A small firm builds research machines to order. Its customers are university groups that study automatic fruit picking, and each wants one complete machine to drive into a trial orchard and reprogram. They need a dual-arm tracked apple harvesting robot. It stops beside a row of slender, trellised trees, finds the fruit with its own camera, and picks from two neighbouring trees at once without bruising the apples or rutting the wet grass.

Groups change hands and software often, so the arms must accept standard tools. One or two people service the machine in a farm shed with hand tools. Anyone nearby must be able to stop everything, and an arm must not drop if power fails. The work is outdoors, among dew, dripping leaves, dust and mud.

| Need | Target or limit |
|---|---|
| Machines a year | 5 |
| Tree spacing in the row | 1.1 m |
| Fruit zone | 0.6 to 1.3 m above ground, up to 0.4 m out from the machine's side |
| Apples | 65 to 85 mm, held against a 30 N pull |
| Payload of each arm | 5 kg at the tool face |
| Tool mounting | ISO 9409-1-50-4-M6 |
| Repeatability of the hand | ±1 mm |
| Travel | 3 km/h, also up a 15° slope |
| Mean ground pressure | at most 25 kPa |
| Ground clearance | at least 100 mm |
| Size, arms parked | at most 1.8 × 1.2 × 1.4 m high |
| Mass | at most 450 kg |
| On-board supply | 48 V, 2 h of picking per charge |
| Electrical housings | IP54 |
| Camera supplied by the customer | 90 × 25 × 25 mm, two M3 threads 45 mm apart behind, at least 1.0 m above ground |
| Antennas supplied by the customer | two, 138 mm across, M8 stud |

# The design

**Reaching past the machine's own side**

The fruit zone sets the arms. The trees stand 1.1 m apart, so I put the two feet 1,100 mm apart, one arm to a tree. The hardest apple hangs 1.3 m up and 0.4 m out. If the feet stood on the deck's centre line, the machine's own half width would use up the reach: at that height the hand would get only about 280 mm beyond the side. So both feet go 270 mm toward the row, along one long edge.

The shoulder axis is then 622 mm above ground. With the last wrist axis level, the wrist adds 102.5 mm of height, and flange and hand add 201 mm outward. Counting the shoulder's cap, 43 mm past the deck, as the machine's side, the two links must span at least 714 mm between them. I take 408 and 376 mm, 784 in all, which puts the cups about 0.5 m beyond the side.

At full stretch the payload loads the shoulder with 5 × 9.81 × 0.92 = 45 N m. I estimate another 70 N m for some 12 kg of arm centred 0.6 m out. A planetary gearbox could carry that, but 5 arcminutes of play at 0.92 m is already 1.3 mm at the hand, from one joint. I choose hollow strain wave units, 100 to 1, rated 140 N m average and 204 peak. The motor gives 2.4 × 100 × 0.7 = 168 N m through one. At the wrist, 5 kg at the tool face has a lever of 139 mm, so 6.8 N m, and under 10 with the wrist's own weight. A smaller unit of 14 N m does there. Each arm is thus three large and three small joints of one pattern.

A crossed roller bearing in each reducer carries the output. The brake is a spring-driven pin that drops into a toothed star. A rigid star would stop the rotor dead, so it sits in a slipping clutch set to 2.3 N m. That is 230 N m at a large joint, twice the load it must hold. Before a tooth catches, the shoulder can sink 0.6°, or 10 mm at full stretch.

Housings are needed at 30 of each size a year. Milling a large one from solid starts with a 5.1 kg block (120 × 131 × 120.5 mm), so they are sand cast in A356 and milled only at seats and faces. Links plug together: a turned spigot enters a socket, and cone-point screws, their seats offset by 0.3 mm, pull the faces together. Bolted flanges would need heads outside the 120 mm barrel. Caps are printed in PA12, since tooling makes no sense for 30.

Power and CAN run through the hollow shafts. The air cannot: four 6 mm tubes need a 14.5 mm bore and the wrist leaves 10. They run outside, tied to the links, with a slack loop behind the wrist.

**Holding an apple**

Fingers need room round the fruit, and trellised apples touch each other and the branches. One large suction cup loses everything over a leaf. I use four 24 mm bellows cups, each with its own valve and sensor, leaning in 32° so that their lips lie on a 76 mm apple. At 16 N each they pull 4 × 16 × cos 32° = 54 N. The hand is printed, with metal sleeves round its four M6 screws so the plastic does not creep.

**Five axles on a hull with a cut-off nose**

For loads I take 400 kg. The outer road axles are 744 mm apart and the tracks 150 mm wide, so the pressure is 3,924 N / (2 × 0.744 × 0.15 m²) = 17.6 kPa.

Fixed road wheels would be simpler, but a stone could then put a whole side, about 2,000 N, on one wheel and jerk the camera. I hang the wheels on trailing arms with coil-over struts. Full upward travel, 15 mm at the wheel, adds only about 170 N, or 410 N at the rearmost. Arms at 190 mm spacing would put a fifth pivot off the sloping nose of the hull, so the two front wheels share a rocker. The rearmost spring has 5.5 mm wire where the others have 4.5, because it also bears the drive's weight and the track's pull up to the sprocket.

On 15°, with a rolling resistance of a tenth of the weight, each track needs 3,924 × (0.26 + 0.1) / 2, or about 700 N. A 1,000 W motor with a 40 to 1 gearbox gives 120 N m, which is 940 N at the sprocket's 127 mm pitch radius, at 1 m/s. The toothed ring is 15 mm wear-resistant steel, laser cut and bolted to its hub, so it can be replaced alone. An idler in a slotted fork, pushed by an M12 bolt, tensions the track.

The hull is a welded box: 6 mm laser-cut sides, which take the M6 threads of pivot pins and strut posts directly, and a folded 3 mm belly. Doublers stiffen the sides behind fork and front pivot. Pins, hubs, axles and wheels are turned, and the arm plates are laser cut.

The deck is 10 mm aluminium, about 31 kg. A 4 mm steel one would weigh 36 kg and leave the arms' M8 foot screws only 4 mm of thread.

**Power, eyes and air**

A 48 V, 30 Ah battery in the hull feeds tracks and arms, each arm through its own 25 A converter. A 500 W portable power station was tempting for the arms, but one arm may draw 1,200 W. It feeds only the laptop and the outlet box. The camera sits on a crossbar and mast above the cabinet. Pump and valves stand under a plywood cover between the arms. Stop buttons on tail, pendant and outlet box brake all drives, then cut their power. None of these can be reached from the nose or, clear of the arms, from the tree side. A fourth in the same loop therefore sits on the cabinet's end above the nose. A fixed one on the tree side would have to be pressed through the fruit zone, where both arms work, so people there must carry a stop transmitter, whose safety-rated receiver in the hull opens the loop. Its reception between the trees is to be tested. Anyone there without one can't stop the machine; that stays open, and needs a person-detecting scanner in the loop.

**Building and servicing it**

The hull is welded and coated first, then takes its electrical units, gear motors, pivot pins and strut posts. Swing arms go on as built units with their struts, then sprockets, outer wheels and idlers, and the tracks are levered over the slackened idlers. Fork nuts and motor screws are reached from inside the open hull, so the lid follows. Deck, feet and arms come next, each joint cap closing only when both neighbours are plugged in. Nose and tail covers go on last and come off alone, for battery and driver.

**What the targets get**

- Machines a year: five need no tooling of their own beyond casting patterns and drilling jigs.
- Tree spacing: met, 1,100 mm.
- Fruit zone: met at its outer edge opposite each foot, with about 0.5 m at the top. In that upper outer corner the cups reach only 0.4 m along the row, so apples midway between trees need a second stop. Low apples close to the machine's side need the arm folded round its own shoulder, and are to be tested.
- Apples: 54 N calculated with all four cups sealed; sealing from 65 to 85 mm is to be tested. So is bruising, and the model still lacks a padded tray to lay the apples in.
- Payload: met by calculation at the tool face, with about 115 N m against 140 at the shoulder and under 10 against 14 at the wrist. A load centred more than 100 mm beyond the face must be lighter.
- Tool mounting: met but for the pressed dowel, which stands 5 mm proud where the standard has a hole, and must become removable. Tools centre in the Ø31.5 recess or round the flange, which is a straight 63 mm for 10 mm behind the face; a tapered one would serve only the first kind.
- Repeatability: to be tested, deck and suspension included.
- Travel: met by calculation, 3.6 km/h and 700 of 940 N, if the tracks grip: wet grass must give at least tan 15° = 0.27, to be tested.
- Ground pressure and clearance: met, 17.6 kPa and 128 mm.
- Size: met, about 1.57 × 1.01 × 1.26 m with cables.
- Mass: I budgeted 350 kg and my parts sum comes to 396. That is inside 450, but is to be weighed.
- Supply: 48 V met. 1,440 Wh at an estimated 550 W is 2.6 h, to be tested.
- IP54: to be tested on joints, hull, cabinet and control box. Open grommets and drains would miss it, so each cable passes through a slit grommet bored to its size, also in the deck under the cabinet, and drain valves close the 7 mm drains of hull and control box. The hull's front pair sits clear of the nose cover, which would block it. The plywood air box has an open tube hole, so pump and valves are IP54 themselves. Missed by the laptop and power station, which stand in the open. Laptop and power station, which makes 230 V, need an IP54 case screwed to the cabinet, its cooling to be worked out. Camera, antennas, tilt sensor, pendant, work lamp, panel switches and connectors, also outside, have no rating listed and need covers or rated types.
- Camera: mounting met, 1,156 mm. Looking out level, with a depth view 58° high, it misses apples below 0.77 m at the machine's side, so its bracket must tilt it down.
- Antennas: they fit, but one sits partly under a corner of the control box and loses some sky. That stays open: its post must move clear of the box and rise above it.

Two more compromises: the laptop, power station and pendant stand loose and must be strapped before driving on slopes, and a new track leaves only 12 mm of tensioning slot. Straps get forgotten and the power station weighs 6 kg, so outlet box and air box are screwed down, and the case must hold laptop and power station. The pendant leans on the power station and needs a latched holder, to be designed together with that case.

The model below still lacks the case, the holder, the apple tray and the scanner, and the changes named above to dowel, camera bracket, antenna post and unrated parts. I won't release it without them all.

design.py (build123d, millimetres) builds the pieces and their assembly, and ends with product, the parts list, where each made piece names the folder of its shop programs. Its other words: bodies: what moves as one, the first standing still; joins: how the copies of a body hold; joints: a tree, each at 0 in the pose drawn; stops: copies that meet at the end of a range; loops: pins that close a linkage; couples: gears, screws, belts and cables; springs: their two ends; cables: drawn only; order: each copy with the way it comes from, and how far; show: about six seconds of the product at work; yearly: how many are made in a year; spec: the ratings, loads, sizes and flows of such a product; drives: what moves each axis; tools: tool points with their payload. Part 1 of 5:

FILE: design.py
"""Dual-arm apple harvesting robot on a tracked chassis."""

import functools
from collections import defaultdict
from math import acos, atan2, cos, degrees, hypot, pi, radians, sin, tan
from types import SimpleNamespace as Sizes

from build123d import *


UP = (Align.CENTER, Align.CENTER, Align.MIN)
DOWN = (Align.CENTER, Align.CENTER, Align.MAX)
LEAD = 0.5  # lead-in chamfer of bores and spigots
SLIP, SPIGOT_PLAY = 0.04, 0.1  # play of a small and of a large spigot
TIGHT, SNUG, BUSH_TIGHT = 0.015, 0.01, 0.05  # interference of a bearing (C3 play) in its housing and on its shaft, and of a bush; each lies against a shoulder
TURNING_TIGHT, FLOAT = 0.02, 0.02  # interference of an outer ring that turns under its load (with retaining compound); play of one that floats
BOND = 0.05  # gap of a bonded seat
PITCH = {2.5: 0.45, 3: 0.5, 4: 0.7, 5: 0.8, 6: 1, 8: 1.25, 10: 1.5, 12: 1.75, 16: 1.5, 20: 2.5}
CLEAR = {2.5: 2.9, 3: 3.4, 4: 4.5, 5: 5.5, 6: 6.6, 8: 9, 10: 11, 12: 13.5, 20: 20.5}
CLINCH = {4: (5.4, 7.9, 2), 5: (6.4, 8.7, 2), 6: (8.7, 11, 4)}  # self-clinching nuts: hole, body, height
GROMMET = 40
BEARINGS = {"6804": (20, 32, 7, 23.8), "6805": (25, 37, 7, 28.8), "6004": (20, 42, 12, 27), "6005": (25, 47, 12, 32)}  # bore, outside, width, inner ring

# ---- Arms
ARM_SPACING, ARM_Y = 1100, -270
SHOULDER_HEIGHT, UPPER_ARM, FOREARM, FOREARM_SETBACK, TOOL_REACH = 122, 408, 376, 121.5, 94
ARM_TRAVEL = 175  # each axis, to either side of the upright arm
POSE = {"left": Sizes(side=-1, yaw=2, upper=2.7, fore=150, wrist=87), "right": Sizes(side=1, yaw=-2, upper=176.5, fore=27.5, wrist=112)}

# A joint module: z is its axis, the cap at +z, the output at -z, the side port along +x.
LARGE = Sizes(
    name="Large", barrel=120, port_d=116, port=71, out=69.5, skirt=61.5, seam=59, seam_tilt=0, blend=3,
    cap_d=118, cap_top=82, cap_tilt=0, cap_round=7, band=119, post_r=45, post_angles=(45, 135, 225, 315),
    spigot=96, spigot_length=11, spigot_bore=76, pin=6, pin_length=12, pin_angles=(0, 45, 90, 135, 225, 270, 315), dowel_angles=(67.5, 247.5),
    flange=112, face=64, pilot=2, web=7, pocket=40, pocket_floor=46, way_r=50, way=12, way_angles=(-8, 8), room=112,
    gear=25, gear_d=110, gear_flange=9, gear_pcd=100, gear_body=88, gear_depth=22, gear_rise=21, gear_out=76, out_pcd=57, gear_bore=29,
    stub=35, stub_length=13, screw=5, case_screw=20, out_screw=12, rated=140, peak=204, speed=150, gear_grams=(1150, 420, 160),
    motor=85, stack=23, coil=5.5, rim=2.2, stator_bore=63, rotor_bore=51, torque=2.4, motor_grams=(461, 191),
    hub=56, wall=24, bearing="6805", shaft_bore=18, shaft_end=22, tube=16, ring=44.5, pole=2, chip_r=18.4,
    star=44, clutch=32, clutch_spring=0.8, clutch_force=430,  # the star slips at 2.3 N m, 230 at the joint
    board=107, cap_screw=20, lead_r=36, lead_hole=6.5, motor_socket=(44, 270), motor_notch=295, motor_plug="Mini-Fit",
    shaft_sockets={"A": ("XT30", -30, -7), "B": ("XT30", -30, 7), "CAN": ("GH", -22, 18), "wrist": ("Micro-Fit", -42, 0)},
    port_sockets={"A": ("XT30", 31, -7), "B": ("XT30", 31, 7), "CAN": ("GH", 36, 20)})
SMALL = Sizes(
    name="Small", barrel=76, port_d=72, port=51, out=51.5, skirt=46, seam=36, seam_tilt=7, blend=3,
    cap_d=75, cap_top=62, cap_tilt=16, cap_round=5, band=75, post_r=27, post_angles=(60, 180, 300),
    spigot=60, spigot_length=9, spigot_bore=46, pin=4, pin_length=6, pin_angles=(0, 60, 120, 240, 300), dowel_angles=(),  # the gap in the ring of screws clocks the joint
    flange=69, face=48, pilot=1.5, web=6, pocket=36, pocket_floor=28, way_r=30, way=9.5, way_angles=(0,), room=70,
    gear=14, gear_d=70, gear_flange=6, gear_pcd=62, gear_body=52, gear_depth=14, gear_rise=15, gear_out=45, out_pcd=34, gear_bore=14,
    stub=20, stub_length=10, screw=3, case_screw=12, out_screw=10, rated=14, peak=36, speed=180, gear_grams=(290, 100, 45),
    motor=50, stack=14, coil=4, rim=1.6, stator_bore=35, rotor_bore=26, torque=0.42, motor_grams=(112, 49),
    hub=31, wall=13, bearing="6804", shaft_bore=14, shaft_end=18, tube=12, ring=34.5, pole=1.5, chip_r=13.5,
    star=33, clutch=26, clutch_spring=0.45, clutch_force=110,  # the star slips at 0.48 N m, 48 at the joint
    board=66, cap_screw=8, lead_r=21, lead_hole=5.5, motor_socket=(26, 240), motor_notch=265, motor_plug="VH",
    shaft_sockets={"wrist": ("Micro-Fit", -21, 11), "CAN": ("GH", -15, -2)}, port_sockets={"wrist": ("Micro-Fit", -12, 20.5), "CAN": ("GH", 19.5, 10.5)})
RATIO, GEAR_SCREWS, AIR_GAP = 100, 8, 0.6
POST_HEIGHT, POST_STUD, BOARD_T = 13, 6, 1.6
CONE_TIP, CONE_DRAW, SEAT_PILOT = 0.25, 0.3, 2  # a set screw's flat tip, as a share of its size (ISO 4027); how far its seat is set off; the seat's centre hole
BRAKE_ANGLE, BRAKE_BODY, BRAKE_EARS, BRAKE_PIN_D, BRAKE_STROKE = 120, (13, 10, 9), 16, 4, 3
STAR_T, STAR_TEETH, STAR_TOOTH, CLUTCH_WASHER, CLUTCH_SPRING, CLUTCH_FLAT = 2, 6, 6, 1, 2, 0.8
CLIP_T, CLIP_GROOVE, CLIP_LUG, CLIP_LAND = 1.2, (0.5, 1.3), 4, 1.8  # DIN 471, 18 and 22: the groove's depth and width
WAVE_T, WAVE_GAP, WAVE_PRESS = 0.3, 1, 0.3  # the wave washer behind the rear bearing
TUBE_WALL, TUBE_LIP, TUBE_BUSH, RING_H, MAGNET_H = 1, 1, (1, 4, 3), 2, 3  # the bush: wall, width of its flange, length
CAP_WALL, GASKET, GASKET_GAP = 2.5, 2, 1.4  # the foam under a cap, free and squeezed
LIP_SQUEEZE, BAND_STRETCH = 0.15, 0.025  # the shares by which a seal band is pressed and stretched
BRAKE_NOTCH, NOTCH = 95, (7, 4)  # where leads come up past the board to their sockets
# Keyed plugs: height over the board when mated, and thickness of the flat lead. XT30 bears 15 A (30 peak), Mini-Fit HCS 13 A, Micro-Fit 8.5 A, VH 10 A
PLUGS = {"XT30": (20.5, 2.2), "Mini-Fit": (19.6, 2.2), "Micro-Fit": (17.6, 1.5), "VH": (16.5, 1.5), "PH": (8, 1.2), "GH": (7.3, 1.2)}
for J in (LARGE, SMALL):  # heights along the axis, from the output to the board
    J.seat = J.gear_rise - J.face
    J.gear_end = J.seat + J.gear_depth
    J.rotor_z = J.gear_end + J.stub_length
    J.stack_z = J.rotor_z + 2
    J.lip = J.wall + BEARINGS[J.bearing][2] + WAVE_GAP
    J.floor = J.lip + 2
    J.star_z = J.floor + (BRAKE_BODY[2] - STAR_T) / 2
    J.clutch_z = J.star_z - 2 * CLUTCH_WASHER - CLUTCH_SPRING
    J.clip_z = J.star_z + STAR_T + CLUTCH_WASHER
    J.ring_z = J.clip_z + CLIP_GROOVE[1] + CLIP_LAND
    J.board_z = J.floor + POST_HEIGHT
    J.board_top = J.board_z + BOARD_T
    J.magnet_z = J.board_top + TUBE_BUSH[0] + 0.5
    J.cap_seat = J.board_top + POST_HEIGHT + J.cap_screw - 5
    J.groove = J.shaft_end - 2 * CLIP_GROOVE[0]
    J.board_hole, J.magnet = J.tube + 2 * TUBE_BUSH[0] + BOND, J.tube + 2 * TUBE_BUSH[1]
    J.brake_r = J.star / 2 + 2.5 + BRAKE_BODY[0] / 2
    J.brake_socket = (J.board / 2 - 12, BRAKE_NOTCH)
    J.plate = J.out - J.face + J.pilot
FORE_ROOT = Sizes(**{**vars(SMALL), "pin_angles": tuple(range(-150, 180, 30))})  # the small spigot with a closer ring of screws, which bears the elbow's torque

FOOT_D, FOOT_T, FOOT_PCD, FOOT_ROOM, FOOT_SOCKET_Z = 172, 18, 132, 74, 30
FOOT_WASHER = (8.4, 15, 1.6)  # ISO 7092; it keeps the screw's tip off the rail under the deck
FOOT_HEIGHT = SHOULDER_HEIGHT - LARGE.out
UPPER_TUBE, FORE_TUBE, LINK_WALL, TUBE_SCREWS = 88, 76, 4, 6
UPPER_SEAT, FORE_SEAT = 87, 70  # the tubes' ends are turned and bored to fit their collars
COLLAR_LENGTH, COLLAR_NECK, COLLAR_FLOOR, COLLAR_SCREW = 24, 100, 3, 18.5
FORE_SEAM, FORE_SPIGOT, FORE_SCREW = 3, 18, 10
UPPER_SEAT_LENGTH, FORE_SEAT_LENGTH = COLLAR_LENGTH - COLLAR_FLOOR + 0.5, FORE_SPIGOT + 1
ELBOW_PORT, ELBOW_BARREL, ELBOW_TOP, ELBOW_ROOT, ELBOW_WALL, ELBOW_NECK = 72, 58, 104, 86, 6, 74
ELBOW_AXIS = FOREARM_SETBACK - LARGE.out
UPPER_TUBE_LENGTH = UPPER_ARM - 2 * (LARGE.port + COLLAR_FLOOR)
FORE_TUBE_LENGTH = FOREARM - ELBOW_PORT - SMALL.port - 2 * FORE_SEAM
TOOL_LENGTH = TOOL_REACH - SMALL.out
TOOL_FACE, TOOL_PCD, TOOL_RECESS, DOWEL = 63, 50, 31.5, 6  # ISO 9409-1-50-4-M6
DOWEL_SEAT, DOWEL_SLIP, DOWEL_PCD = 7, 6.02, 86  # depth where a dowel is pressed in; the reamed hole that it enters; their circle in a large joint
SLEEVE, SLEEVE_TIGHT = 9, 0.15  # knurled sleeves round the hand's screws
HAND_FLANGE, HAND_NECK, HAND_BODY, HAND_WAIST, HAND_PALM, HAND_FACE, PALM_D, HAND_TURN = 5, 38, 60, 36, 70, 75, 106, 45
CUP_R, CUP_Z, CUP_TILT, CUP_D, CUP_LENGTH, NOZZLE, AIR_TUBE = 19, 107, 32, 24, 32, (14, 18), 6  # the lips lie on an apple of 76; the bellows follow 60 to 95
TIES = {"left": ((109, 290), (115, 260)), "right": ((125,), (90, 263))}  # along upper arm and forearm
TIE_W, TIE_T, BUNDLE = 4.8, 1.3, 18
BIGHTS, BIGHT_R, BIGHT_DROP = ((58, 290), (50, 320), (42, 205), (34, 205)), 40, 95  # each air tube's slack for all three wrist axes: centre (back along J6, and to its side), radius, drop

# ---- Chassis
HULL_HALF, SIDE_T, BELLY_T, LID_T = 290, 6, 3, 2
HULL_TOP, HULL_FLOOR, HULL_NOSE, HULL_TAIL = 448, 128, -500, 669
HULL = [(HULL_NOSE, HULL_TOP), (HULL_NOSE, 260), (-417, HULL_FLOOR), (620, HULL_FLOOR), (HULL_TAIL, 180), (HULL_TAIL, 344), (556, HULL_TOP)]
BELLY_INSET = 4  # land for the weld
COVER_LAP, COVER_PLAY, LUG, NOSE_SCREW_Z, TAIL_SCREW_AT = 26, 0.5, 16, (285, 380), (0.3, 0.8)  # the nose cover frees the battery, the tail cover the driver
NOSE_FAN_Y, NOSE_FAN_Z, EXIT_Y, EXIT_Z = (0, 120), 350, (-60, 60), 270  # air goes in at the nose and out at the rear, through louvres and filters
DRAIN, BELLY_DRAINS = 7, [(x, y) for x in (-370, 100, 600) for y in (-260, 260)]
SIDE_SCREWS = [(550, 397), (508, 422), (453, 397), (-438, 428), (-455, 400), (-420, 175)]  # they hold cable clips inside, which are left out
LEDGE, LEDGE_X, LID_SCREWS = (25, 10), (-480, 520), (-385, -190, 0, 230, 430)
RAIL, RAIL_LENGTH, RAILS, DECK_SCREWS = (50, 40, 2.5), 800, (-465, -300, 110, 510), (-375, -90, 375)
PILLAR = 15  # tapped bars welded into the rails
DECK, DECK_T = (1280, 900), 10
DECK_Z = HULL_TOP + LID_T + RAIL[1] + DECK_T
TRACK_Y, TRACK_W = 375, 150
TRACK_T, TREAD_H, TREAD, TRACK_PITCH, TRACK_LINKS = 14, 14, (24, 18), 40, 72
HORN_H, HORN, HORN_U, WINDOW = 24, (22, 8), (13, 26), (15, 20)  # guide horns and sprocket windows
WHEEL_D, WHEEL_U, DISH, DISH_DEPTH, POCKET_DEPTH, RIB = 142, (31, 59), 116, 6, 12, 6
WHEEL_CAP, WHEEL_CAP_T, WHEEL_BOSS, WHEEL_CAP_PCD, WHEEL_SEAT = 76, 4, 46, 58, 44
WHEEL_Z = TRACK_T + TREAD_H + WHEEL_D / 2
PIVOTS, PIVOT_Z = [-302 + 190 * k for k in range(4)], 189
TRAIL, LEADING = (106, WHEEL_Z - PIVOT_Z), (-68, WHEEL_Z - PIVOT_Z)  # wheel axles, from the pivot
EYE, POST = (92, -12), (120, 76)  # strut ends, from the pivot
PLATE_U, PLATE_T, PIVOT_R, AXLE_R, EYE_R = 21, 6, 46, 41, 13
PIVOT_SPIGOT, PIVOT_PCD, PIVOT_CAP, PIVOT_CAP_PCD, JOURNAL, BUSH = 62, 78, 64, 53, 25, (32, 39, 3.5, 20)
HUB_D, HUB_SPIGOT, HUB_PCD = 78, 52, 66
STUB_FLANGE, STUB_T, STUB_PCD, STUB_PILOT = 76, 8, 58, 30
POST_FLANGE, POST_T, POST_PCD, POST_D, POST_PIN, EYE_W = 68, 6, 54, 26, 12, 14
STRUT = hypot(POST[0] - EYE[0], POST[1] - EYE[1])
SPRING_D, SPRING_WIRE, SPRING_COILS, SPRING_Z, SPRING_FITTED, SPRING_FREE = 40, 4.5, 4, 18, 54, 69  # 23 N/mm: 350 N as the robot stands
REAR_WIRE = 5.5  # 57 N/mm, 850 N: the last strut also bears the drive's weight and the track's pull up to the sprocket
BUMP, REBOUND, EYE_SLEEVE = 12, 10, 12  # the strut's travel each way from there; the sleeve on which its lower eye turns
ROLLER, ROLLER_WAIST = (295, 342), 56
IDLER, IDLER_D, IDLER_U, IDLER_DISH, IDLER_WAIST, IDLER_SEAT = (-501, 283), 170, 51, 146, 70, 34  # a new track is taut with the idler here
FORK_X, FORK_Z, FORK_T, FORK_U, FORK_SLOT, FORK_WINDOW = (-535, -290), (238, 336), 10, 63, (-513, -462), (-342, -304, 249, 325)
BRIDGE_T, WEB_X, YOKE_T, YOKE_H, YOKE_BACK, TENSION_BOLT = 12, -355, 8, 60, 106, 150
YOKE_PLAY = 0.5  # on each side, in the fork; the axle's nuts spring the fork's plates shut over it
FORK_FOOT, FORK_BOLTS = (-440, -254, 234, 340), [(-268, 314), (-268, 252), (-323, 311), (-323, 263)]
TOE_SCREWS = [(FORK_FOOT[0] + 15, z) for _, z in FORK_BOLTS[2:]]  # the foot runs on behind the inner fork plate; they keep the track's pull from turning it
HULL_DOUBLER = (-390, -232, 148, 356)
SPROCKET, DISC_D, DISC_T, DISC_U, DISC_PCD, DISC_BOLTS, DISC_HUB_PCD = (540, 206), 240, 8, 62, 146, 16, 56  # the last road wheel rises between the discs
TEETH, RING_T, TOOTH_TIP, TOOTH_W, SPACER = 20, 15, 133, (13, 8), (130, 162)
MUD_HOLE, MUD_PCD = 22, 190
DRIVE_SHAFT, KEY, MOTOR_D, MOTOR_FLANGE, MOTOR_SQUARE = 30, (8, 7, 56), 120, (130, 10), 106
DRIVE_HUB, DRIVE_WAIST, DRIVE_FLANGE, DRIVE_PILOT, DRIVE_PCD, DRIVE_BOLTS, DISC_DOWEL_ANGLE = (76, 16), 48, (116, 10), 60, 96, 6, 101.25
LAMP_AT = (-235, 420)  # on the nose: y, z
TAIL_PARTS = {"Stop button": (-215, 0.45, 22), "Key switch": (-215, 0.8, 22),  # on the tail cover: y, part of the way down, thread
              "Charge socket": (60, 0.6, 20), "Receiver antenna": (200, 0.6, 20)}
PANEL_HOLE, PANEL_NUT = {20: 20.5, 22: 22.3}, 5

# ---- Equipment on the deck
SHEET_T = 2
CABINET_Y, CABINET_TOP, CABINET_X, CABINET_SLOPE, CABINET_FOOT = (0, 420), 747, (-616, 255), (185, 682), 24
HATCH = (-77, 205, 600, 705)
BOX_X, BOX_Y, BOX_Z, BOX_BAR = (315, 662), (10, 330), (662, 904), 16
BOX_FAN, BOX_PORT, BOX_PLUGS = (505, 838, 76), (488, 716, 44, 14), [(90, 753), (200, 740)]
STAND_X, STAND_Y, STAND_FOOT, STAND_T = (440, 580), (36, 316), 30, 3
AIR_X, AIR_Y, AIR_TOP, AIR_SKIRT, AIR_HOLE, PLY = (-108, 142), (-146, -16), 678, 598, (4, 650, 30), 6
AIR_FOOT = (18, 40, 2 * PLY)
LAPTOP, LAPTOP_AT, LAPTOP_LID, LAPTOP_LEAN = (357, 262, 22), (-376, 20), (250, 8), 6
STATION, STATION_AT, STATION_SHOULDER, STATION_RIDGE, STATION_ROUND, STATION_PANEL, STATION_FEET = (186, 300, 240), (-36, 40), 168, 44, 22, (168, 113, 95), 5
PENDANT, PENDANT_LEAN, PENDANT_ROUND = (44, 330, 232), 20, 10
MAST, MAST_AT, MAST_TOP, MAST_FOOT = 30, (-147, 250), 1256, (110, 6)
DOUBLER, BAR_WALL, CLAMP, CLAMP_GAP, CLAMP_SCREWS = (160, 140, 6), 4, (56, 40.5, 20), 0.5, 43
BAR_X, BAR_Z, CAMERA, CAMERA_X, CAMERA_SCREWS = (-413, 77), 1120, (90, 25, 25), -44, 45  # RealSense D435: two M3 behind
ANTENNA_X, ANTENNA_Y, ANTENNA_D, ANTENNA_POST, ANTENNA_ARM = 692, -35, 138, (18, 84), (130, 40, 6)
OUTLET, OUTLET_AT, OUTLET_PLUG = (134, 100, 62), (420, 100), (26, 46)
# Bought electrical units: length, width, height, grams, finish, name as sold
UNITS = {
    "Battery": (380, 220, 170, 15000, "blue plastic", "sealed LiFePO4 battery 48 V 30 Ah with protection board, thermistor and 100 A main fuse"),
    "Fuse box": (120, 110, 60, 700, "black plastic", "sealed distribution box 48 V with 100 A main relay, fuses 80, 40, 40, 10 and 5 A, and a 15 A charge fuse with blocking diode"),
    "Track driver": (130, 190, 50, 1200, "aluminium", "sealed dual brushless driver 48 V 2 x 50 A with CAN, brake outputs and a fused auxiliary output"),
    "Contactor": (60, 55, 60, 400, "black plastic", "sealed DC contactor 48 V 100 A"),
    "Receiver": (90, 60, 35, 220, "black plastic", "2.4 GHz remote control receiver 12 to 60 V with CAN and safety-rated two-channel stop relays, with four stop transmitters to carry"),
    "Arm supply": (240, 125, 62, 2000, "aluminium", "sealed isolated DC-DC converter 40 to 60 V in, 48 V 25 A out, 40 A for 5 s"),
    "Arm controller": (200, 130, 80, 2200, "grey paint", "robot controller 48 V with two CAN ports, Ethernet, fused outputs, brake resistor and delayed two-channel safety contactors"),
    "Air controller": (120, 90, 60, 600, "grey paint", "pneumatic gripper controller 24 V, RS232"),
    "Regulator": (110, 80, 40, 450, "aluminium", "sealed DC-DC regulator 48 V to 24 V 10 A"),
    "Network switch": (130, 70, 30, 350, "blue paint", "Ethernet switch 8 ports 24 V, four with PoE"),
    "Vacuum pump": (90, 70, 80, 1200, "aluminium", "two-head diaphragm vacuum pump 24 V 60 W, IP54, -85 kPa, each head with its own inlet, filter and water trap"),
    "Valve block": (100, 44, 60, 650, "aluminium", "valve block 24 V IP54 with Ethernet, two galleries of four 3/2 valves, a vacuum sensor and a 6 mm push-in port for each"),
}
EAR, EAR_T = 16, 4  # their mounting flanges
HULL_UNITS = {"Battery": (-180, 0), "Fuse box": (130, 0), "Track driver": (370, 0), "Contactor": (370, -190), "Receiver": (370, 190)}
DECK_UNITS = {"Arm supply": (-430, 280), "Arm controller": (-430, 110), "Air controller": (60, 110), "Regulator": (60, 280),
              "Network switch": (-150, 110), "Vacuum pump": (72, -58), "Valve block": (-34, -116)}
BOX_UNITS = {"Arm supply": (488, 250), "Arm controller": (488, 105)}
CABINET_WAYS = {"front": [(-330, 530, GROMMET), (-20, 570, GROMMET)], "back": [(-60, 690, GROMMET)]}  # cable holes: x, z, diameter
CABINET_GLAND, BOX_GLAND, GLAND = (-130, 690), (370, 790), (25, 27, 10)  # they grip the control box's 48 V feed: x, z; flats, height, cable
CABINET_FAN, CABINET_EXIT, BOX_EXIT, BOX_DRAINS, DRIP = (-480, 670), (130, 620), (570, 820), [(x, y) for x in (335, 642) for y in (30, 310)], 2
DECK_EARTH, HOOD_EARTH, BOX_EARTH = (-250, 370), (330, 690), (260, 840)  # x, y on the deck; y, z on a left wall


# ---- Sketches and features that many pieces use
def outline(*points):
    """Half section of a round piece, from its (diameter, z) corners; a third number chamfers that corner."""
    corners = []
    for k, (d, z, *edge) in enumerate(points):
        here = Vector(d / 2, z)
        near = (points[k - 1], points[(k + 1) % len(points)])
        corners += [here + (Vector(n[0] / 2, n[1]) - here).normalized() * edge[0] for n in near] if edge else [here]
    with BuildSketch(Plane.XZ) as half:
        Polygon(*corners, align=None)
    return half.sketch


def ring_outline(bore, d, low, high):
    return outline((bore, low), (d, low), (d, high), (bore, high))


def strip(path, thickness, radius, y):
    """Section of a bent sheet in the plane y: path is one face of it, and the metal lies to the left of the path."""
    other = offset_path(path, thickness)
    with BuildSketch(Plane.XZ.offset(-y)) as section:
        Polygon(*path, *other[::-1], align=None)
        for k in range(1, len(path) - 1):
            outer, inner = (path, other) if turn_at(path, k) > 0 else (other, path)
            fillet(section.vertices().sort_by_distance(inner[k])[0], radius)
            fillet(section.vertices().sort_by_distance(outer[k])[0], radius + thickness)
    return section.sketch


def heading(a, b):
    return degrees(atan2(b[1] - a[1], b[0] - a[0]))


def turn_at(path, k):
    return (heading(path[k], path[k + 1]) - heading(path[k - 1], path[k]) + 180) % 360 - 180


def polar(r, angle, centre=(0, 0)):
    return centre[0] + r * cos(radians(angle)), centre[1] + r * sin(radians(angle))


def offset_path(path, distance):
    """The path moved to its left."""
    moved = []
    for k, point in enumerate(path):
        half = turn_at(path, k) / 2 if 0 < k < len(path) - 1 else 0
        way = heading(path[k - 1], point) if k else heading(point, path[1])
        moved.append(polar(distance / cos(radians(half)), way + half + 90, point))
    return moved


def lobe(a, ra, b, rb):
    """Two circles and their tangents."""
    way, spread = heading(a, b), degrees(acos((ra - rb) / hypot(b[0] - a[0], b[1] - a[1])))
    with BuildSketch() as shape:
        with BuildLine():
            ThreePointArc(polar(ra, way + spread, a), polar(ra, way + 180, a), polar(ra, way - spread, a))
            Line(polar(ra, way - spread, a), polar(rb, way - spread, b))
            ThreePointArc(polar(rb, way - spread, b), polar(rb, way, b), polar(rb, way + spread, b))
            Line(polar(rb, way + spread, b), polar(ra, way + spread, a))
        make_face()
    return shape.sketch


def frame(origin, z, x):
    return Plane(Vector(origin), x_dir=Vector(x), z_dir=Vector(z)).location


def circle_of(pcd, count, z=0, start=0, under=False):
    """Places on a bolt circle; each looks out of the face that it lies on."""
    return [Pos(*polar(pcd / 2, start + 360 * k / count), z) * Rot(180 * under, 0, 0) for k in range(count)]


def round_about(d, z, angles):
    """Places on a cylinder that look outward."""
    return [Rot(0, 0, a) * Pos(d / 2, 0, z) * Rot(0, 90, 0) for a in angles]


def drill(places, d, depth):
    with Locations(*places):
        Cylinder(d / 2, depth, align=DOWN, mode=Mode.SUBTRACT)


def countersink(places, size, depth):
    """Clearance holes for ISO 10642 screws."""
    head = 2.24 * size
    with BuildPart(mode=Mode.PRIVATE) as sink:
        revolve(outline((0, 1 - head / 2), (2, 1 - head / 2), (head + 0.16, 0.08), (head + 0.16, 1.5), (0, 1.5)), Axis.Z)
    with Locations(*places):
        Cylinder(CLEAR[size] / 2, depth, align=DOWN, mode=Mode.SUBTRACT)
        add(sink.part, mode=Mode.SUBTRACT)


def span(limits):
    return limits[1] - limits[0]


def middle(limits):
    return (limits[0] + limits[1]) / 2


# ---- Joint modules
def port_of(j):
    """A socket's frame lies on its face, with z pointing in."""
    return frame((j.port, 0, 0), (-1, 0, 0), (0, 0, 1))


def pins_of(j, d):
    """The cone-point set screws in a socket's wall."""
    return round_about(d, j.spigot_length / 2, j.pin_angles)


def dowels_of(j, z):
    return [Pos(*polar(DOWEL_PCD / 2, a), z) for a in j.dowel_angles]


def socket_holes(j, socket, d):
    """Tapped holes in the wall of a socket, whose outside is d, and dowel holes in its floor."""
    drill([socket * p for p in pins_of(j, d)], j.pin, (d - j.spigot) / 2 + 1)
    if j.dowel_angles:
        drill([socket * p * Rot(180, 0, 0) for p in dowels_of(j, j.spigot_length)], DOWEL_SLIP, DOWEL)


def spigot_holes(j):
    """Each cone seat lies nearer the shoulder than its screw, which so wedges the spigot in and clamps face on face: 2.5 kN for an M6, 1.1 kN for an M4."""
    with BuildPart(mode=Mode.PRIVATE) as seat:
        revolve(outline((0, -j.pin / 2 - 1), (SEAT_PILOT, -j.pin / 2 - 1), (SEAT_PILOT, (SEAT_PILOT - j.pin) / 2), (j.pin + 1, 0.5), (0, 0.5)), Axis.Z)
    with Locations(*[Pos(0, 0, -CONE_DRAW) * p for p in pins_of(j, j.spigot - SPIGOT_PLAY)]):
        add(seat.part, mode=Mode.SUBTRACT)
    if j.dowel_angles:
        drill(dowels_of(j, j.spigot_length - 0.5), DOWEL, DOWEL_SEAT)


def seam_plane(j):
    return Plane(Pos(0, 0, j.seam) * Rot(0, -j.seam_tilt, 0))


def post_places(j, z):
    return [Pos(*polar(j.post_r, a), z) for a in j.post_angles]


def brake_place(j):
    return Rot(0, 0, BRAKE_ANGLE) * Pos(j.brake_r, 0, j.floor)


def case_screw_places(j, z):
    return circle_of(j.gear_pcd, GEAR_SCREWS, z, 180 / GEAR_SCREWS, under=True)


def cable_ways(j):
    """Place, diameter and depth of the holes in the floor: the bus goes down to the port with its plugs; the motor's leads come up before their contacts are clicked into theirs."""
    return [*((Pos(*polar(j.way_r, a), j.floor), j.way, j.floor - j.pocket / 4) for a in j.way_angles), (Pos(*polar(j.lead_r, j.motor_notch), j.floor), j.lead_hole, j.floor - j.wall)]


def housing_bores(j):
    """Diameter and floor of each step from the output end: skirt, reducer, stator, windings, rear bearing, its lip."""
    outside = BEARINGS[j.bearing][1]
    return [(j.gear_d + 1, j.seat), (j.gear_body, j.gear_end + 1), (j.motor + BOND, j.stack_z + j.stack),
            (j.motor - 2 * j.rim + 1, j.wall), (outside + FLOAT, j.lip), (outside - 4, j.floor)]


@functools.cache
def housing_skin(j_name):
    """Barrel and port with their blend, left long at all three ends."""
    j = {"Large": LARGE, "Small": SMALL}[j_name]
    with BuildPart() as skin:
        Cylinder(j.barrel / 2, 2 * j.skirt + 30, rotation=(0, 0, 180))
        with Locations(Rot(0, 90, 0)):
            Cylinder(j.port_d / 2, j.port + 10, align=UP)
        fillet(skin.edges().filter_by(GeomType.BSPLINE), j.blend)
    return skin.part


def make_housing(j):
    (skirt, seat), (gear, gear_end), (stator, shoulder), (coils, wall), (bearing, lip), (eye, floor) = housing_bores(j)
    with BuildPart() as housing:
        add(housing_skin(j.name))
        split(bisect_by=Plane.XY.offset(-j.skirt))
        split(bisect_by=seam_plane(j), keep=Keep.BOTTOM)
        split(bisect_by=Plane.YZ.offset(j.port), keep=Keep.BOTTOM)
        revolve(outline((0, -j.skirt), (skirt, -j.skirt), (skirt, seat), (gear, seat, LEAD), (gear, gear_end), (stator, gear_end, LEAD), (stator, shoulder),
                        (coils, shoulder), (coils, wall), (bearing, wall, LEAD), (bearing, lip), (eye, lip), (eye, floor), (j.room, floor),
                        (j.room, j.cap_top), (0, j.cap_top)), Axis.Z, mode=Mode.SUBTRACT)
        pocket = j.port - j.pocket_floor
        revolve(port_of(j) * outline((0, 0), (j.port_d, 0), (j.spigot, 0, LEAD), (j.spigot, j.spigot_length), (j.pocket, j.spigot_length), (j.pocket, pocket), (0, pocket)),
                Axis.X, mode=Mode.SUBTRACT)
        drill(case_screw_places(j, seat), j.screw, 3 * j.screw)
        drill(post_places(j, floor) + [brake_place(j) * Pos(0, y * BRAKE_EARS / 2, 0) for y in (-1, 1)], 3, 8)
        for place, d, depth in cable_ways(j):
            drill([place], d, depth)
        socket_holes(j, port_of(j), j.port_d)
    return housing.part


def make_cap(j):
    top = Plane(Pos(0, 0, j.cap_top) * Rot(0, j.cap_tilt, 0))
    lip = j.room - 0.5
    with BuildPart() as shell:
        with Locations((0, 0, j.floor)):
            Cylinder(j.cap_d / 2, j.cap_top, align=UP)
        split(bisect_by=top, keep=Keep.BOTTOM)
        fillet(shell.faces().sort_by(Axis.Z)[-1].edges(), j.cap_round)
        split(bisect_by=seam_plane(j).offset(GASKET_GAP))
    with BuildPart() as room:
        with Locations((0, 0, j.floor)):
            Cylinder(lip / 2 - 1.2, j.cap_top, align=UP)
        split(bisect_by=top.offset(-CAP_WALL), keep=Keep.BOTTOM)
        fillet(room.faces().sort_by(Axis.Z)[-1].edges(), j.cap_round - CAP_WALL)
    with BuildPart() as posts:  # they stand on the upper standoffs, and so set the gasket's squeeze
        with Locations(*post_places(j, j.board_top + POST_HEIGHT)):
            Cylinder(4.5, j.cap_top, align=UP)
        split(bisect_by=top.offset(-1), keep=Keep.BOTTOM)
    with BuildPart() as cap:
        with Locations((0, 0, j.floor)):
            Cylinder(lip / 2, j.cap_top, align=UP)
        split(bisect_by=seam_plane(j).offset(-3))
        split(bisect_by=seam_plane(j).offset(GASKET_GAP + 1), keep=Keep.BOTTOM)
        add(shell.part)
        add(room.part, mode=Mode.SUBTRACT)
        add(posts.part)
        drill(post_places(j, j.cap_seat + 30), 6.2, 30)
        drill(post_places(j, j.cap_seat), CLEAR[3], j.cap_screw)
    return cap.part


def make_cap_gasket(j):
    with BuildPart() as gasket:
        with BuildSketch():
            Circle(j.cap_d / 2)
            Circle(j.room / 2 + 0.3, mode=Mode.SUBTRACT)
        extrude(amount=GASKET)
    return gasket.part


def make_output_flange(j):
    """In the frame of the socket that it enters. The cable tube stops on the lip in its web."""
    face, end, spigot = j.face - j.out, j.spigot_length - 0.5, j.spigot - SPIGOT_PLAY
    lip = face + j.web - TUBE_LIP
    with BuildPart() as flange:
        revolve(outline((j.tube + BOND, face, LEAD), (j.gear_out + SLIP, face), (j.gear_out + SLIP, -j.plate, LEAD), (j.flange, -j.plate, LEAD), (j.flange, 0, LEAD), (spigot, 0),
                        (spigot, end, LEAD), (j.spigot_bore, end, LEAD), (j.spigot_bore, face + j.web), (j.tube - 1, face + j.web, LEAD), (j.tube - 1, lip), (j.tube + BOND, lip)), Axis.Z)
        drill(circle_of(j.out_pcd, GEAR_SCREWS, face + j.web, 180 / GEAR_SCREWS), CLEAR[j.screw], j.web)
        spigot_holes(j)
    return flange.part


def make_seal_band(j):
    """Drawn slack. It is stretched over the output flange, and its lip presses on the housing's skirt."""
    lip, bore = (j.out - j.skirt) / (1 - LIP_SQUEEZE), j.flange * (1 - BAND_STRETCH)
    with BuildPart() as band:
        revolve(outline((bore, 0), (bore, -j.plate), (j.band - 3, -j.plate), (j.band - 2, -lip), (j.band, -lip), (j.band, 0, 0.8)), Axis.Z)
    return band.part


def make_cable_tube(j):
    """Turns with the output, lines the hollow shaft, runs in a bush in the board and carries the output encoder's magnet above it. It is ground to size; tumbling eases its ends for the bus."""
    with BuildPart() as tube:
        revolve(ring_outline(j.tube - 2 * TUBE_WALL, j.tube, 0, j.face + j.web - TUBE_LIP + j.magnet_z + MAGNET_H), Axis.Z)
    return tube.part


def make_tube_bush(j):
    wall, _, length = TUBE_BUSH
    with BuildPart() as bush:
        revolve(outline((j.tube + BOND, wall - length, 0.3), (j.tube + 2 * wall, wall - length, 0.3), (j.tube + 2 * wall, 0), (j.magnet, 0), (j.magnet, wall), (j.tube + BOND, wall)), Axis.Z)
    return bush.part


def make_reducer_case(j):
    """Rigid spline and the outer ring of the crossed roller bearing; z = 0 is its seat, the output at +z."""
    top, body = j.gear_rise - j.pilot - 1, j.gear_body - 0.02
    with BuildPart() as case:
        revolve(outline((j.stub + 0.9, -j.gear_depth), (body, -j.gear_depth, 0.8), (body, 0), (j.gear_d, 0), (j.gear_d, j.gear_flange), (j.gear_body, j.gear_flange),
                        (j.gear_body, top, 0.8), (j.gear_out + 0.9, top), (j.gear_out + 0.9, 2), (j.stub + 0.9, 2)), Axis.Z)
        drill(circle_of(j.gear_pcd, GEAR_SCREWS, j.gear_flange, 180 / GEAR_SCREWS), CLEAR[j.screw], j.gear_flange)
    return case.part


def make_reducer_output(j):
    with BuildPart() as disc:
        revolve(outline((j.stub + 0.9, 2.3), (j.gear_out, 2.3), (j.gear_out, j.gear_rise, LEAD), (j.stub + 0.9, j.gear_rise)), Axis.Z)
        drill(circle_of(j.out_pcd, GEAR_SCREWS, j.gear_rise, 180 / GEAR_SCREWS), j.screw, 2 * j.screw)
    return disc.part


def make_wave_generator(j):
    end = -j.gear_depth - j.stub_length
    with BuildPart() as shaft:
        revolve(outline((j.gear_bore, end), (j.stub - 0.02, end, LEAD), (j.stub - 0.02, j.gear_rise - 1), (j.gear_bore, j.gear_rise - 1)), Axis.Z)
        with Locations((j.stub / 2 - 0.5, 0, end)):
            Box(2, j.stub, j.stub_length - 2, align=(Align.MIN, Align.CENTER, Align.MIN), mode=Mode.SUBTRACT)  # flat for the set screw
    return shaft.part


def set_screw_z(j):
    return j.rotor_z - j.stub_length / 2 + 0.5


def make_motor_shaft(j):
    bore, _, width, inner = BEARINGS[j.bearing]
    low, rotor, rotor_top, end = j.gear_end + 1, j.rotor_bore - 0.04, j.rotor_z + j.stack + 4, j.ring_z + RING_H
    lightening = [(j.gear_bore, j.rotor_z), (j.gear_bore, rotor_top - 4), (j.shaft_bore, rotor_top - 4)] if j.gear_bore > j.shaft_bore else [(j.shaft_bore, j.rotor_z)]
    groove = [(j.shaft_end, j.clip_z), (j.groove, j.clip_z), (j.groove, j.clip_z + CLIP_GROOVE[1]), (j.shaft_end, j.clip_z + CLIP_GROOVE[1])]
    with BuildPart() as shaft:
        revolve(outline((j.stub, low, LEAD), (j.hub, low, LEAD), (j.hub, j.rotor_z), (rotor, j.rotor_z), (rotor, rotor_top, LEAD), (inner - 0.8, rotor_top), (inner - 0.8, j.wall),
                        (bore + SNUG, j.wall), (bore + SNUG, j.clutch_z, 0.3), (j.shaft_end, j.clutch_z), *groove, (j.shaft_end, j.ring_z), (j.groove, j.ring_z), (j.groove, end, 0.3),
                        (j.shaft_bore, end), *lightening[::-1], (j.stub, j.rotor_z)), Axis.Z)
        with Locations((j.shaft_end / 2 - CLUTCH_FLAT, 0, j.clutch_z)):
            Box(5, j.shaft_end, end - j.clutch_z, align=(Align.MIN, Align.CENTER, Align.MIN), mode=Mode.SUBTRACT)  # drives the clutch washers
        drill(round_about(j.hub, set_screw_z(j), [0]), 4, (j.hub - j.stub) / 2 + 1)
    return shaft.part


def make_stator(j):
    coil_d, coil_bore = j.motor - 2 * j.rim, j.stator_bore + 2.6
    with BuildPart() as stator:
        revolve(outline((j.stator_bore, 0), (coil_bore, 0), (coil_bore, -j.coil, 1.2), (coil_d, -j.coil, 1.2), (coil_d, 0), (j.motor, 0), (j.motor, j.stack), (coil_d, j.stack),
                        (coil_d, j.stack + j.coil, 1.2), (coil_bore, j.stack + j.coil, 1.2), (coil_bore, j.stack), (j.stator_bore, j.stack)), Axis.Z)
    return stator.part


def make_rotor(j):
    with BuildPart() as rotor:
        revolve(ring_outline(j.rotor_bore, j.stator_bore - 2 * AIR_GAP, 0, j.stack + 4), Axis.Z)
    return rotor.part


def make_brake_star(j):
    """Turns freely on the shaft but for the clutch, which slips and takes up the rotor's energy if the pin falls in at speed."""
    with BuildPart() as star:
        with BuildSketch():
            Circle(j.star / 2 - 2.8)
            with PolarLocations(j.star / 2 - 2.5, STAR_TEETH, start_angle=180 / STAR_TEETH):
                Rectangle(4.6, STAR_TOOTH)
            Circle(j.shaft_end / 2 + 0.1, mode=Mode.SUBTRACT)
        extrude(amount=STAR_T)
    return star.part


def make_clutch_washer(j):
    with BuildPart() as washer:
        with BuildSketch():
            Circle(j.clutch / 2)
            Circle(j.shaft_end / 2 + 0.1, mode=Mode.SUBTRACT)
            with Locations((j.shaft_end / 2 - CLUTCH_FLAT + 0.1, 0)):
                Rectangle(1.5, j.shaft_end / 2, align=(Align.MIN, Align.CENTER))
        extrude(amount=CLUTCH_WASHER)
    return washer.part


def make_wave_spring(bore, d, thick, height):
    """Three waves, drawn a little into both faces that they press apart."""
    wave = (height - thick) / 2 + WAVE_PRESS
    rim = lambda across: Edge.make_spline([(*polar(across / 2, a), (height - thick) / 2 + wave * cos(radians(3 * a))) for a in range(0, 360, 10)], periodic=True)
    with BuildPart() as spring:
        extrude(Face.make_surface_from_curves(rim(bore), rim(d)), amount=thick, dir=(0, 0, 1))
    return spring.part


def make_clutch_spring(j):
    return make_wave_spring(j.shaft_end + 1, j.clutch - 1, j.clutch_spring, CLUTCH_SPRING)


def make_bearing_spring(j):
    outside = BEARINGS[j.bearing][1]
    return make_wave_spring(outside - 5.6, outside - 0.4, WAVE_T, WAVE_GAP)


def make_circlip(j):
    inner = j.groove / 2
    with BuildPart() as clip:
        with BuildSketch():
            with Locations((0, 0.5)):
                Circle(inner + 2.2)
            with Locations((0, -inner / 2)):
                Rectangle(11, inner + CLIP_LUG, align=(Align.CENTER, Align.MAX))
            Circle(inner + CLIP_LUG, mode=Mode.INTERSECT)
            Circle(inner, mode=Mode.SUBTRACT)
            Rectangle(3.4, j.shaft_end, align=(Align.CENTER, Align.MAX), mode=Mode.SUBTRACT)
            with Locations(*[polar(inner + CLIP_LUG / 2, a) for a in (252, 288)]):
                Circle(1, mode=Mode.SUBTRACT)
        extrude(amount=CLIP_T)
    return clip.part


BRAKE_PIN = Pos(-BRAKE_BODY[0] / 2, 0, BRAKE_BODY[2] / 2) * Rot(0, -90, 0)
PLUNGER = BRAKE_PIN_D + 1.5


def make_brake_pin():
    """Drawn in by the powered coil; without power the solenoid's spring pushes it between the teeth of the star."""
    with BuildPart() as pin:
        revolve(outline((0, 2), (BRAKE_PIN_D, 2, LEAD), (BRAKE_PIN_D, -2 - BRAKE_STROKE), (PLUNGER, -2 - BRAKE_STROKE), (PLUNGER, -8 - BRAKE_STROKE), (0, -8 - BRAKE_STROKE)), Axis.Z)
    return pin.part


def make_brake_solenoid():
    length, width, height = BRAKE_BODY
    with BuildPart() as solenoid:
        Box(length, width, height, align=UP)
        Box(7, BRAKE_EARS + 6, 2, align=UP)
        revolve(BRAKE_PIN * outline((0, 0), (BRAKE_PIN_D + 0.05, 0), (BRAKE_PIN_D + 0.05, -2), (PLUNGER + 0.05, -2), (PLUNGER + 0.05, -8 - BRAKE_STROKE), (0, -8 - BRAKE_STROKE)),
                Axis(BRAKE_PIN), mode=Mode.SUBTRACT)
        drill([Pos(0, y * BRAKE_EARS / 2, 2) for y in (-1, 1)], CLEAR[3], 2)
    return solenoid.part


def make_motor_ring(j):
    """Its fine poles pass 0.5 under a chip on the board's underside, and their field dies out before the board's top."""
    return make_washer(j.groove + BOND, j.ring, RING_H)


def make_output_ring(j):
    """Two poles, read from the side by a chip on top of the board."""
    return make_washer(j.tube + BOND, j.magnet, MAGNET_H)


def make_drive_board(j):
    ways = j.way + 2 * j.way_r * sin(radians(j.way_angles[-1]))
    with BuildPart() as board:
        with BuildSketch():
            Circle(j.board / 2)
            Circle(j.board_hole / 2, mode=Mode.SUBTRACT)
            with Locations(*post_places(j, 0)):
                Circle(1.6, mode=Mode.SUBTRACT)
            with Locations(*[Rot(0, 0, a) * Pos(j.board / 2, 0) for a in (j.motor_notch, BRAKE_NOTCH)]):
                RectangleRounded(2 * NOTCH[1], NOTCH[0], 1.5, mode=Mode.SUBTRACT)
            with Locations((j.way_r - j.way / 2, 0)):
                RectangleRounded(2 * j.way, ways, 4, align=(Align.MIN, Align.CENTER), mode=Mode.SUBTRACT)
        extrude(amount=BOARD_T)
    return board.part


def make_standoff():
    with BuildPart() as post:
        with BuildSketch():
            RegularPolygon(5.5 / 2, 6, major_radius=False)
        extrude(amount=POST_HEIGHT)
        Cylinder(1.5, POST_STUD, align=DOWN)
        drill([Pos(0, 0, POST_HEIGHT)], 3, 7)
    return post.part


# ---- Arm links
FOOT_SOCKET = frame((0, 0, FOOT_HEIGHT), (0, 0, -1), (0, -1, 0))
FOOT_DOWELS = circle_of(FOOT_PCD, 2, under=True)
FOOT_PLUG = round_about(LARGE.port_d, FOOT_SOCKET_Z, [90])[0]
ELBOW_SOCKET = frame((ELBOW_PORT, 0, ELBOW_AXIS), (-1, 0, 0), (0, 0, 1))
TOOL_DOWEL = Pos(TOOL_PCD / 2, 0, TOOL_LENGTH)
TUBE_ANGLES = [360 * k / TUBE_SCREWS for k in range(TUBE_SCREWS)]


def make_arm_foot():
    floor = FOOT_HEIGHT - LARGE.spigot_length
    with BuildPart() as foot:
        revolve(outline((FOOT_ROOM, 0, LEAD), (FOOT_D, 0, LEAD), (FOOT_D, FOOT_T, 2), (LARGE.port_d, FOOT_T), (LARGE.port_d, FOOT_HEIGHT, LEAD),
                        (LARGE.spigot, FOOT_HEIGHT, LEAD), (LARGE.spigot, floor), (FOOT_ROOM, floor)), Axis.Z)
        drill(circle_of(FOOT_PCD, 4, FOOT_T, 45), CLEAR[8], FOOT_T)
        drill(FOOT_DOWELS, DOWEL, DOWEL_SEAT)
        drill([FOOT_PLUG], 16, (LARGE.port_d - FOOT_ROOM) / 2 + 2)  # M16 x 1.5
        socket_holes(LARGE, FOOT_SOCKET, LARGE.port_d)
    return foot.part


def make_upper_collar():
    j, seat = LARGE, UPPER_SEAT + BOND
    with BuildPart() as collar:
        revolve(outline((j.spigot_bore, -COLLAR_FLOOR), (seat, -COLLAR_FLOOR), (seat, -COLLAR_LENGTH, LEAD), (COLLAR_NECK, -COLLAR_LENGTH, 0.8), (COLLAR_NECK, -13), (j.port_d, -4),
                        (j.port_d, 0, LEAD), (j.spigot - SPIGOT_PLAY, 0), (j.spigot - SPIGOT_PLAY, j.spigot_length - 0.5, LEAD), (j.spigot_bore, j.spigot_length - 0.5, LEAD)), Axis.Z)
        spigot_holes(j)
        countersink(round_about(COLLAR_NECK, -COLLAR_SCREW, TUBE_ANGLES), 4, (COLLAR_NECK - UPPER_SEAT) / 2 + 1)
    return collar.part


def make_upper_tube():
    bore, length, seat, screw = UPPER_TUBE - 2 * LINK_WALL, UPPER_TUBE_LENGTH, UPPER_SEAT_LENGTH, COLLAR_SCREW - COLLAR_FLOOR
    with BuildPart() as tube:
        revolve(outline((bore, 0), (UPPER_SEAT, 0), (UPPER_SEAT, seat), (UPPER_TUBE, seat), (UPPER_TUBE, length - seat), (UPPER_SEAT, length - seat), (UPPER_SEAT, length), (bore, length)), Axis.Z)
        for z in (screw, length - screw):
            drill(round_about(UPPER_SEAT, z, TUBE_ANGLES), 4, LINK_WALL + 1)
    return tube.part


def make_forearm_collar(j=SMALL):
    plug, end = FORE_SEAT - SPIGOT_PLAY, -FORE_SEAM - FORE_SPIGOT
    with BuildPart() as collar:
        revolve(outline((j.spigot_bore, -FORE_SEAM), (plug - 10, -FORE_SEAM), (plug - 10, end, LEAD), (plug, end, LEAD), (plug, -FORE_SEAM), (FORE_TUBE, -FORE_SEAM), (FORE_TUBE, 0, LEAD),
                        (j.spigot - SPIGOT_PLAY, 0), (j.spigot - SPIGOT_PLAY, j.spigot_length - 0.5, LEAD), (j.spigot_bore, j.spigot_length - 0.5, LEAD)), Axis.Z)
        spigot_holes(j)
        drill(round_about(plug, -FORE_SEAM - FORE_SCREW, TUBE_ANGLES), 3, 6)
    return collar.part

def make_forearm_tube():
    bore, length, seat = FORE_TUBE - 2 * LINK_WALL, FORE_TUBE_LENGTH, FORE_SEAT_LENGTH
    with BuildPart() as tube:
        revolve(outline((FORE_SEAT, 0), (FORE_TUBE, 0), (FORE_TUBE, length), (FORE_SEAT, length), (FORE_SEAT, length - seat), (bore, length - seat), (bore, seat), (FORE_SEAT, seat)), Axis.Z)
        for z in (FORE_SCREW, length - FORE_SCREW):
            countersink(round_about(FORE_TUBE, z, TUBE_ANGLES), 3, LINK_WALL + 1)
    return tube.part


def dome(radius, low, shoulder, top):
    """Half section of a barrel under an elliptic crown."""
    crown = [(radius * cos(radians(a)), shoulder + (top - shoulder) * sin(radians(a))) for a in range(0, 91, 15)]
    with BuildSketch(Plane.XZ.rotated((0, 0, 180))) as half:
        with BuildLine():
            Spline(*crown, tangents=((0, 1), (-1, 0)))
            Polyline(crown[-1], (0, low), (radius, low), crown[0])
        make_face()
    return half.sketch


@functools.cache
def elbow_skin():
    """Barrel and branch with their blend, left long at both faces."""
    with BuildPart() as skin:
        revolve(dome(LARGE.port_d / 2, -10, ELBOW_BARREL, ELBOW_TOP), Axis.Z)
        revolve(ELBOW_SOCKET * outline((0, -10), (FORE_TUBE, -10), (FORE_TUBE, SMALL.spigot_length), (ELBOW_ROOT, ELBOW_PORT), (0, ELBOW_PORT)), Axis((0, 0, ELBOW_AXIS), (1, 0, 0)))
        fillet(skin.edges().filter_by(GeomType.BSPLINE), 4)
    return skin.part


@functools.cache
def elbow_room():
    """What the core leaves."""
    with BuildPart() as room:
        revolve(dome(LARGE.port_d / 2 - ELBOW_WALL, 30, ELBOW_BARREL, ELBOW_TOP - ELBOW_WALL), Axis.Z)
        revolve(outline((0, -35), (ELBOW_NECK, -35), (ELBOW_NECK, 18), (LARGE.port_d - 2 * ELBOW_WALL, 30), (0, 30)), Axis.Z)
        with Locations(Pos(0, 0, ELBOW_AXIS) * Rot(0, 90, 0)):
            Cylinder(SMALL.spigot / 2 - 3, ELBOW_PORT + 35, align=UP)
    return room.part


def make_elbow():
    with BuildPart() as elbow:
        add(elbow_skin())
        split(bisect_by=Plane.XY)
        split(bisect_by=Plane.YZ.offset(ELBOW_PORT), keep=Keep.BOTTOM)
        add(elbow_room(), mode=Mode.SUBTRACT)
        for j, socket, d in ((LARGE, Location(), LARGE.port_d), (FORE_ROOT, ELBOW_SOCKET, FORE_TUBE)):
            revolve(socket * outline((0, 0), (d, 0), (j.spigot, 0, LEAD), (j.spigot, j.spigot_length), (0, j.spigot_length)), Axis(socket), mode=Mode.SUBTRACT)
            socket_holes(j, socket, d)
    return elbow.part


def make_tool_flange():
    j = SMALL
    with BuildPart() as flange:
        revolve(outline((j.spigot, 0, LEAD), (j.port_d, 0, LEAD), (j.port_d, TOOL_LENGTH - 14), (TOOL_FACE, TOOL_LENGTH - 10), (TOOL_FACE, TOOL_LENGTH, LEAD), (TOOL_RECESS, TOOL_LENGTH, LEAD),
                        (TOOL_RECESS, TOOL_LENGTH - 6), (20, TOOL_LENGTH - 6), (20, 22), (j.spigot_bore + 4, 22), (j.spigot_bore + 4, j.spigot_length), (j.spigot, j.spigot_length)), Axis.Z)
        drill(circle_of(TOOL_PCD, 4, TOOL_LENGTH, 45), 6, 14)
        drill([TOOL_DOWEL], DOWEL, DOWEL_SEAT)
        socket_holes(j, Location(), j.port_d)
    return flange.part


CUP_PORTS = [Rot(0, 0, a) * Pos(CUP_R, 0, CUP_Z) * Rot(0, -CUP_TILT, 0) * Pos(0, 0, -CUP_LENGTH) for a in range(0, 360, 90)]
AIR_PORTS, INSERT = [p * Pos(0, 0, -NOZZLE[1]) * Rot(180, 0, 0) for p in CUP_PORTS], (7, 6)


def make_insert():
    with BuildPart() as insert:
        revolve(ring_outline(6, INSERT[0], -INSERT[1], 0), Axis.Z)
    return insert.part


def make_screw_sleeve():
    """Takes a screw's preload, so that the hand's plastic flange does not creep."""
    with BuildPart() as sleeve:
        revolve(ring_outline(CLEAR[6], SLEEVE, 0, HAND_FLANGE), Axis.Z)
    return sleeve.part


def make_hand():
    """Four nozzles pass aslant through a round palm, aimed at the apple's centre; each has a cup in front and its own air fitting behind."""
    with BuildPart() as hand:
        revolve(outline((0, -4), (TOOL_RECESS - 0.3, -4, LEAD), (TOOL_RECESS - 0.3, 0), (TOOL_FACE + 2, 0), (TOOL_FACE + 2, HAND_FLANGE, 1), (HAND_NECK, HAND_FLANGE), (HAND_NECK, 26),
                        (HAND_BODY - 6, HAND_WAIST), (HAND_BODY, HAND_WAIST + 14), (HAND_BODY, HAND_FACE), (0, HAND_FACE)), Axis.Z)
        fillet([e for e in hand.edges().filter_by(GeomType.CIRCLE) if 10 < e.arc_center.Z < HAND_PALM], 6)
        with Locations((0, 0, HAND_PALM)):
            Cylinder(PALM_D / 2, HAND_FACE - HAND_PALM, align=UP)
        with Locations(*CUP_PORTS):
            Cylinder(NOZZLE[0] / 2, NOZZLE[1], align=DOWN)
        drill(circle_of(TOOL_PCD, 4, HAND_FACE + 1, 45), 7, HAND_FACE - 20)  # ways for the driver
        drill(circle_of(TOOL_PCD, 4, HAND_FLANGE, 45), SLEEVE - SLEEVE_TIGHT, HAND_FLANGE)
        drill([Pos(TOOL_PCD / 2, 0, HAND_FLANGE)], DOWEL + 0.2, HAND_FLANGE)
        drill([Pos(0, 0, -4) * Rot(180, 0, 0)], 22, HAND_PALM - 2)
        drill(CUP_PORTS + AIR_PORTS, *INSERT)
        drill(CUP_PORTS, 6.2, NOZZLE[1])
    return hand.part


def make_suction_cup():
    with BuildPart() as cup:
        revolve(outline((3, -5), (6, -5), (6, 0), (12, 0), (12, 9), (CUP_D - 4, 12), (CUP_D - 4, 14), (13, 17), (CUP_D - 3, 20), (CUP_D - 3, 22), (15, 25), (CUP_D, CUP_LENGTH - 1),
                        (CUP_D - 1, CUP_LENGTH), (11, 26), (9, 10), (3, 9)), Axis.Z)
    return cup.part


def make_air_fitting():
    with BuildPart() as fitting:
        revolve(outline((3, -5), (6, -5), (6, 0), (12, 0), (12, 13, 1), (9, 13), (9, 15), (11, 15), (11, 17), (AIR_TUBE + 0.2, 17), (AIR_TUBE + 0.2, 4), (3, 4)), Axis.Z)
    return fitting.part


def make_cable_tie(d):
    """Round an arm tube and the air tubes that lie along its +x side."""
    bundle = (d / 2 + BUNDLE / 2 - 1, 0)
    with BuildPart() as tie:
        with BuildSketch():
            add(lobe((0, 0), d / 2 + TIE_T, bundle, BUNDLE / 2 + TIE_T))
            with Locations((bundle[0] + BUNDLE / 2 + 3, 0)):
                Rectangle(6, 7)
            add(lobe((0, 0), d / 2, bundle, BUNDLE / 2), mode=Mode.SUBTRACT)
        extrude(amount=TIE_W / 2, both=True)
    return tie.part


def make_connector(thread, d, length):
    """A panel socket with its plug in it."""
    with BuildPart() as plug:
        revolve(outline((0, -14), (thread, -14, LEAD), (thread, 0), (d, 0), (d, 3), (d - 4, 3), (d - 4, 8), (d, 8), (d, 0.4 * length, 1), (d - 5, 0.4 * length), (d - 5, 0.7 * length),
                        (d, 0.7 * length, 1), (d, 0.88 * length, 1), (d - 7, length), (0, length)), Axis.Z)
    return plug.part


# ---- Hull and deck. Upright plates are drawn flat: their x is the robot's x, their y its z.
SHELL, COVERS = offset_path(HULL, BELLY_INSET), offset_path(HULL, BELLY_INSET - SHEET_T)
BELLY = [polar(6, 0, SHELL[2]), *SHELL[3:5], polar(6, -90, SHELL[5])]
NOSE = [polar(COVER_PLAY, -90, COVERS[0]), *COVERS[1:3], polar(COVER_LAP, 0, COVERS[2])]
TAIL_SLOPE = heading(COVERS[6], COVERS[5])
TAIL = [polar(COVER_LAP, -90, COVERS[5]), COVERS[5], polar(1, TAIL_SLOPE, COVERS[6])]
FLOOR_Z = HULL_FLOOR + BELLY_INSET + BELLY_T
INSIDE = HULL_HALF - SIDE_T
LEDGE_Y, LUG_Y = INSIDE - LEDGE[0] / 2, (LUG / 2 - INSIDE, INSIDE - LUG / 2)
FORK_FOOT_T = TRACK_Y - HULL_HALF - FORK_U - FORK_T


def on_nose(y, z):
    return frame((NOSE[0][0], y, z), (-1, 0, 0), (0, 1, 0))


def on_tail(y, share):
    x, z = (a + (b - a) * share for a, b in zip(TAIL[2], TAIL[1]))
    return Pos(x, y, z) * Rot(0, -TAIL_SLOPE, 0)


LAMP_PLACE, NOSE_FANS = on_nose(*LAMP_AT), [on_nose(y, NOSE_FAN_Z) for y in NOSE_FAN_Y]
EXITS = [frame((SHELL[4][0], y, EXIT_Z), (1, 0, 0), (0, 1, 0)) for y in EXIT_Y]
LAMP_EARS, FAN_EARS, FAN_HOLE = [Pos(x, 0, 0) for x in (-34, 34)], [Pos(k, k, 0) for k in (-31, 31)], BOX_FAN[2] - 14
NOSE_SCREWS = [on_nose(y, z) for y in LUG_Y for z in NOSE_SCREW_Z]
TAIL_SCREWS = [on_tail(y, share) for y in LUG_Y for share in TAIL_SCREW_AT]
TAIL_PLACES = {name: on_tail(y, share) for name, (y, share, _) in TAIL_PARTS.items()}
MOTOR_BOLTS = [(SPROCKET[0] + x * MOTOR_SQUARE / 2, SPROCKET[1] + z * MOTOR_SQUARE / 2) for x in (-1, 1) for z in (-1, 1)]
STUBS = [*((x, PIVOT_Z) for x in PIVOTS), ROLLER]
POSTS = [(x + POST[0], PIVOT_Z + POST[1]) for x in PIVOTS]


def unit_screws(name, at, z):
    length, width = UNITS[name][:2]
    rows = (-width / 2 + 15, width / 2 - 15) if width > 150 else (0,)
    return [Pos(at[0] + x * (length + EAR) / 2, at[1] + y, z) for x in (-1, 1) for y in rows]


def filter_holes(places, thickness=SHEET_T):
    """The opening behind a filter or fan, and the holes of its clinch nuts."""
    drill(places, FAN_HOLE, thickness)
    drill([place * ear for place in places for ear in FAN_EARS], CLINCH[4][0], thickness)


def make_hull_side():
    with BuildPart() as side:
        with BuildSketch() as plate:
            Polygon(*HULL, align=None)
            fillet(plate.vertices().filter_by_position(Axis.Y, 0, HULL_TOP - 1), 10)
            with Locations(*STUBS):
                Circle(STUB_PILOT / 2 + 0.15, mode=Mode.SUBTRACT)
            with Locations(SPROCKET):
                Circle(MOTOR_D / 2 + 0.15, mode=Mode.SUBTRACT)
        extrude(amount=SIDE_T)
        drill([Pos(at) * p for at in STUBS for p in circle_of(STUB_PCD, 4, SIDE_T, 45)], 6, SIDE_T)
        drill([Pos(at) * p for at in POSTS for p in circle_of(POST_PCD, 4, SIDE_T)], 6, SIDE_T)
        drill([Pos(*at, SIDE_T) for at in FORK_BOLTS + TOE_SCREWS + MOTOR_BOLTS], CLEAR[8], SIDE_T)
        drill([Pos(*at, SIDE_T) for at in SIDE_SCREWS], 5, SIDE_T)
    return side.part


def make_hull_doubler():
    """Welded all round inside a hull side, where the fork and the first pivot bend it opposite ways. Its holes pass the fork's bolts and clear the tips of the pivot's screws."""
    x0, x1, z0, z1 = HULL_DOUBLER
    with BuildPart() as plate:
        with BuildSketch():
            with Locations(((x0 + x1) / 2, (z0 + z1) / 2)):
                RectangleRounded(x1 - x0, z1 - z0, 20)
        extrude(amount=SIDE_T)
        drill([Pos(*at, SIDE_T) for at in FORK_BOLTS] + [Pos(STUBS[0]) * p for p in circle_of(STUB_PCD, 4, SIDE_T, 45)], CLEAR[8], SIDE_T)
    return plate.part


def make_hull_belly():
    with BuildPart() as belly:
        extrude(strip(BELLY, BELLY_T, BELLY_T, -INSIDE), amount=2 * INSIDE, dir=(0, 1, 0))
        drill([p for name, at in HULL_UNITS.items() for p in unit_screws(name, at, FLOOR_Z)], CLINCH[5][0], BELLY_T)
        drill([Pos(*at, FLOOR_Z) for at in BELLY_DRAINS], DRAIN, BELLY_T)
        filter_holes(EXITS, BELLY_T)
    return belly.part
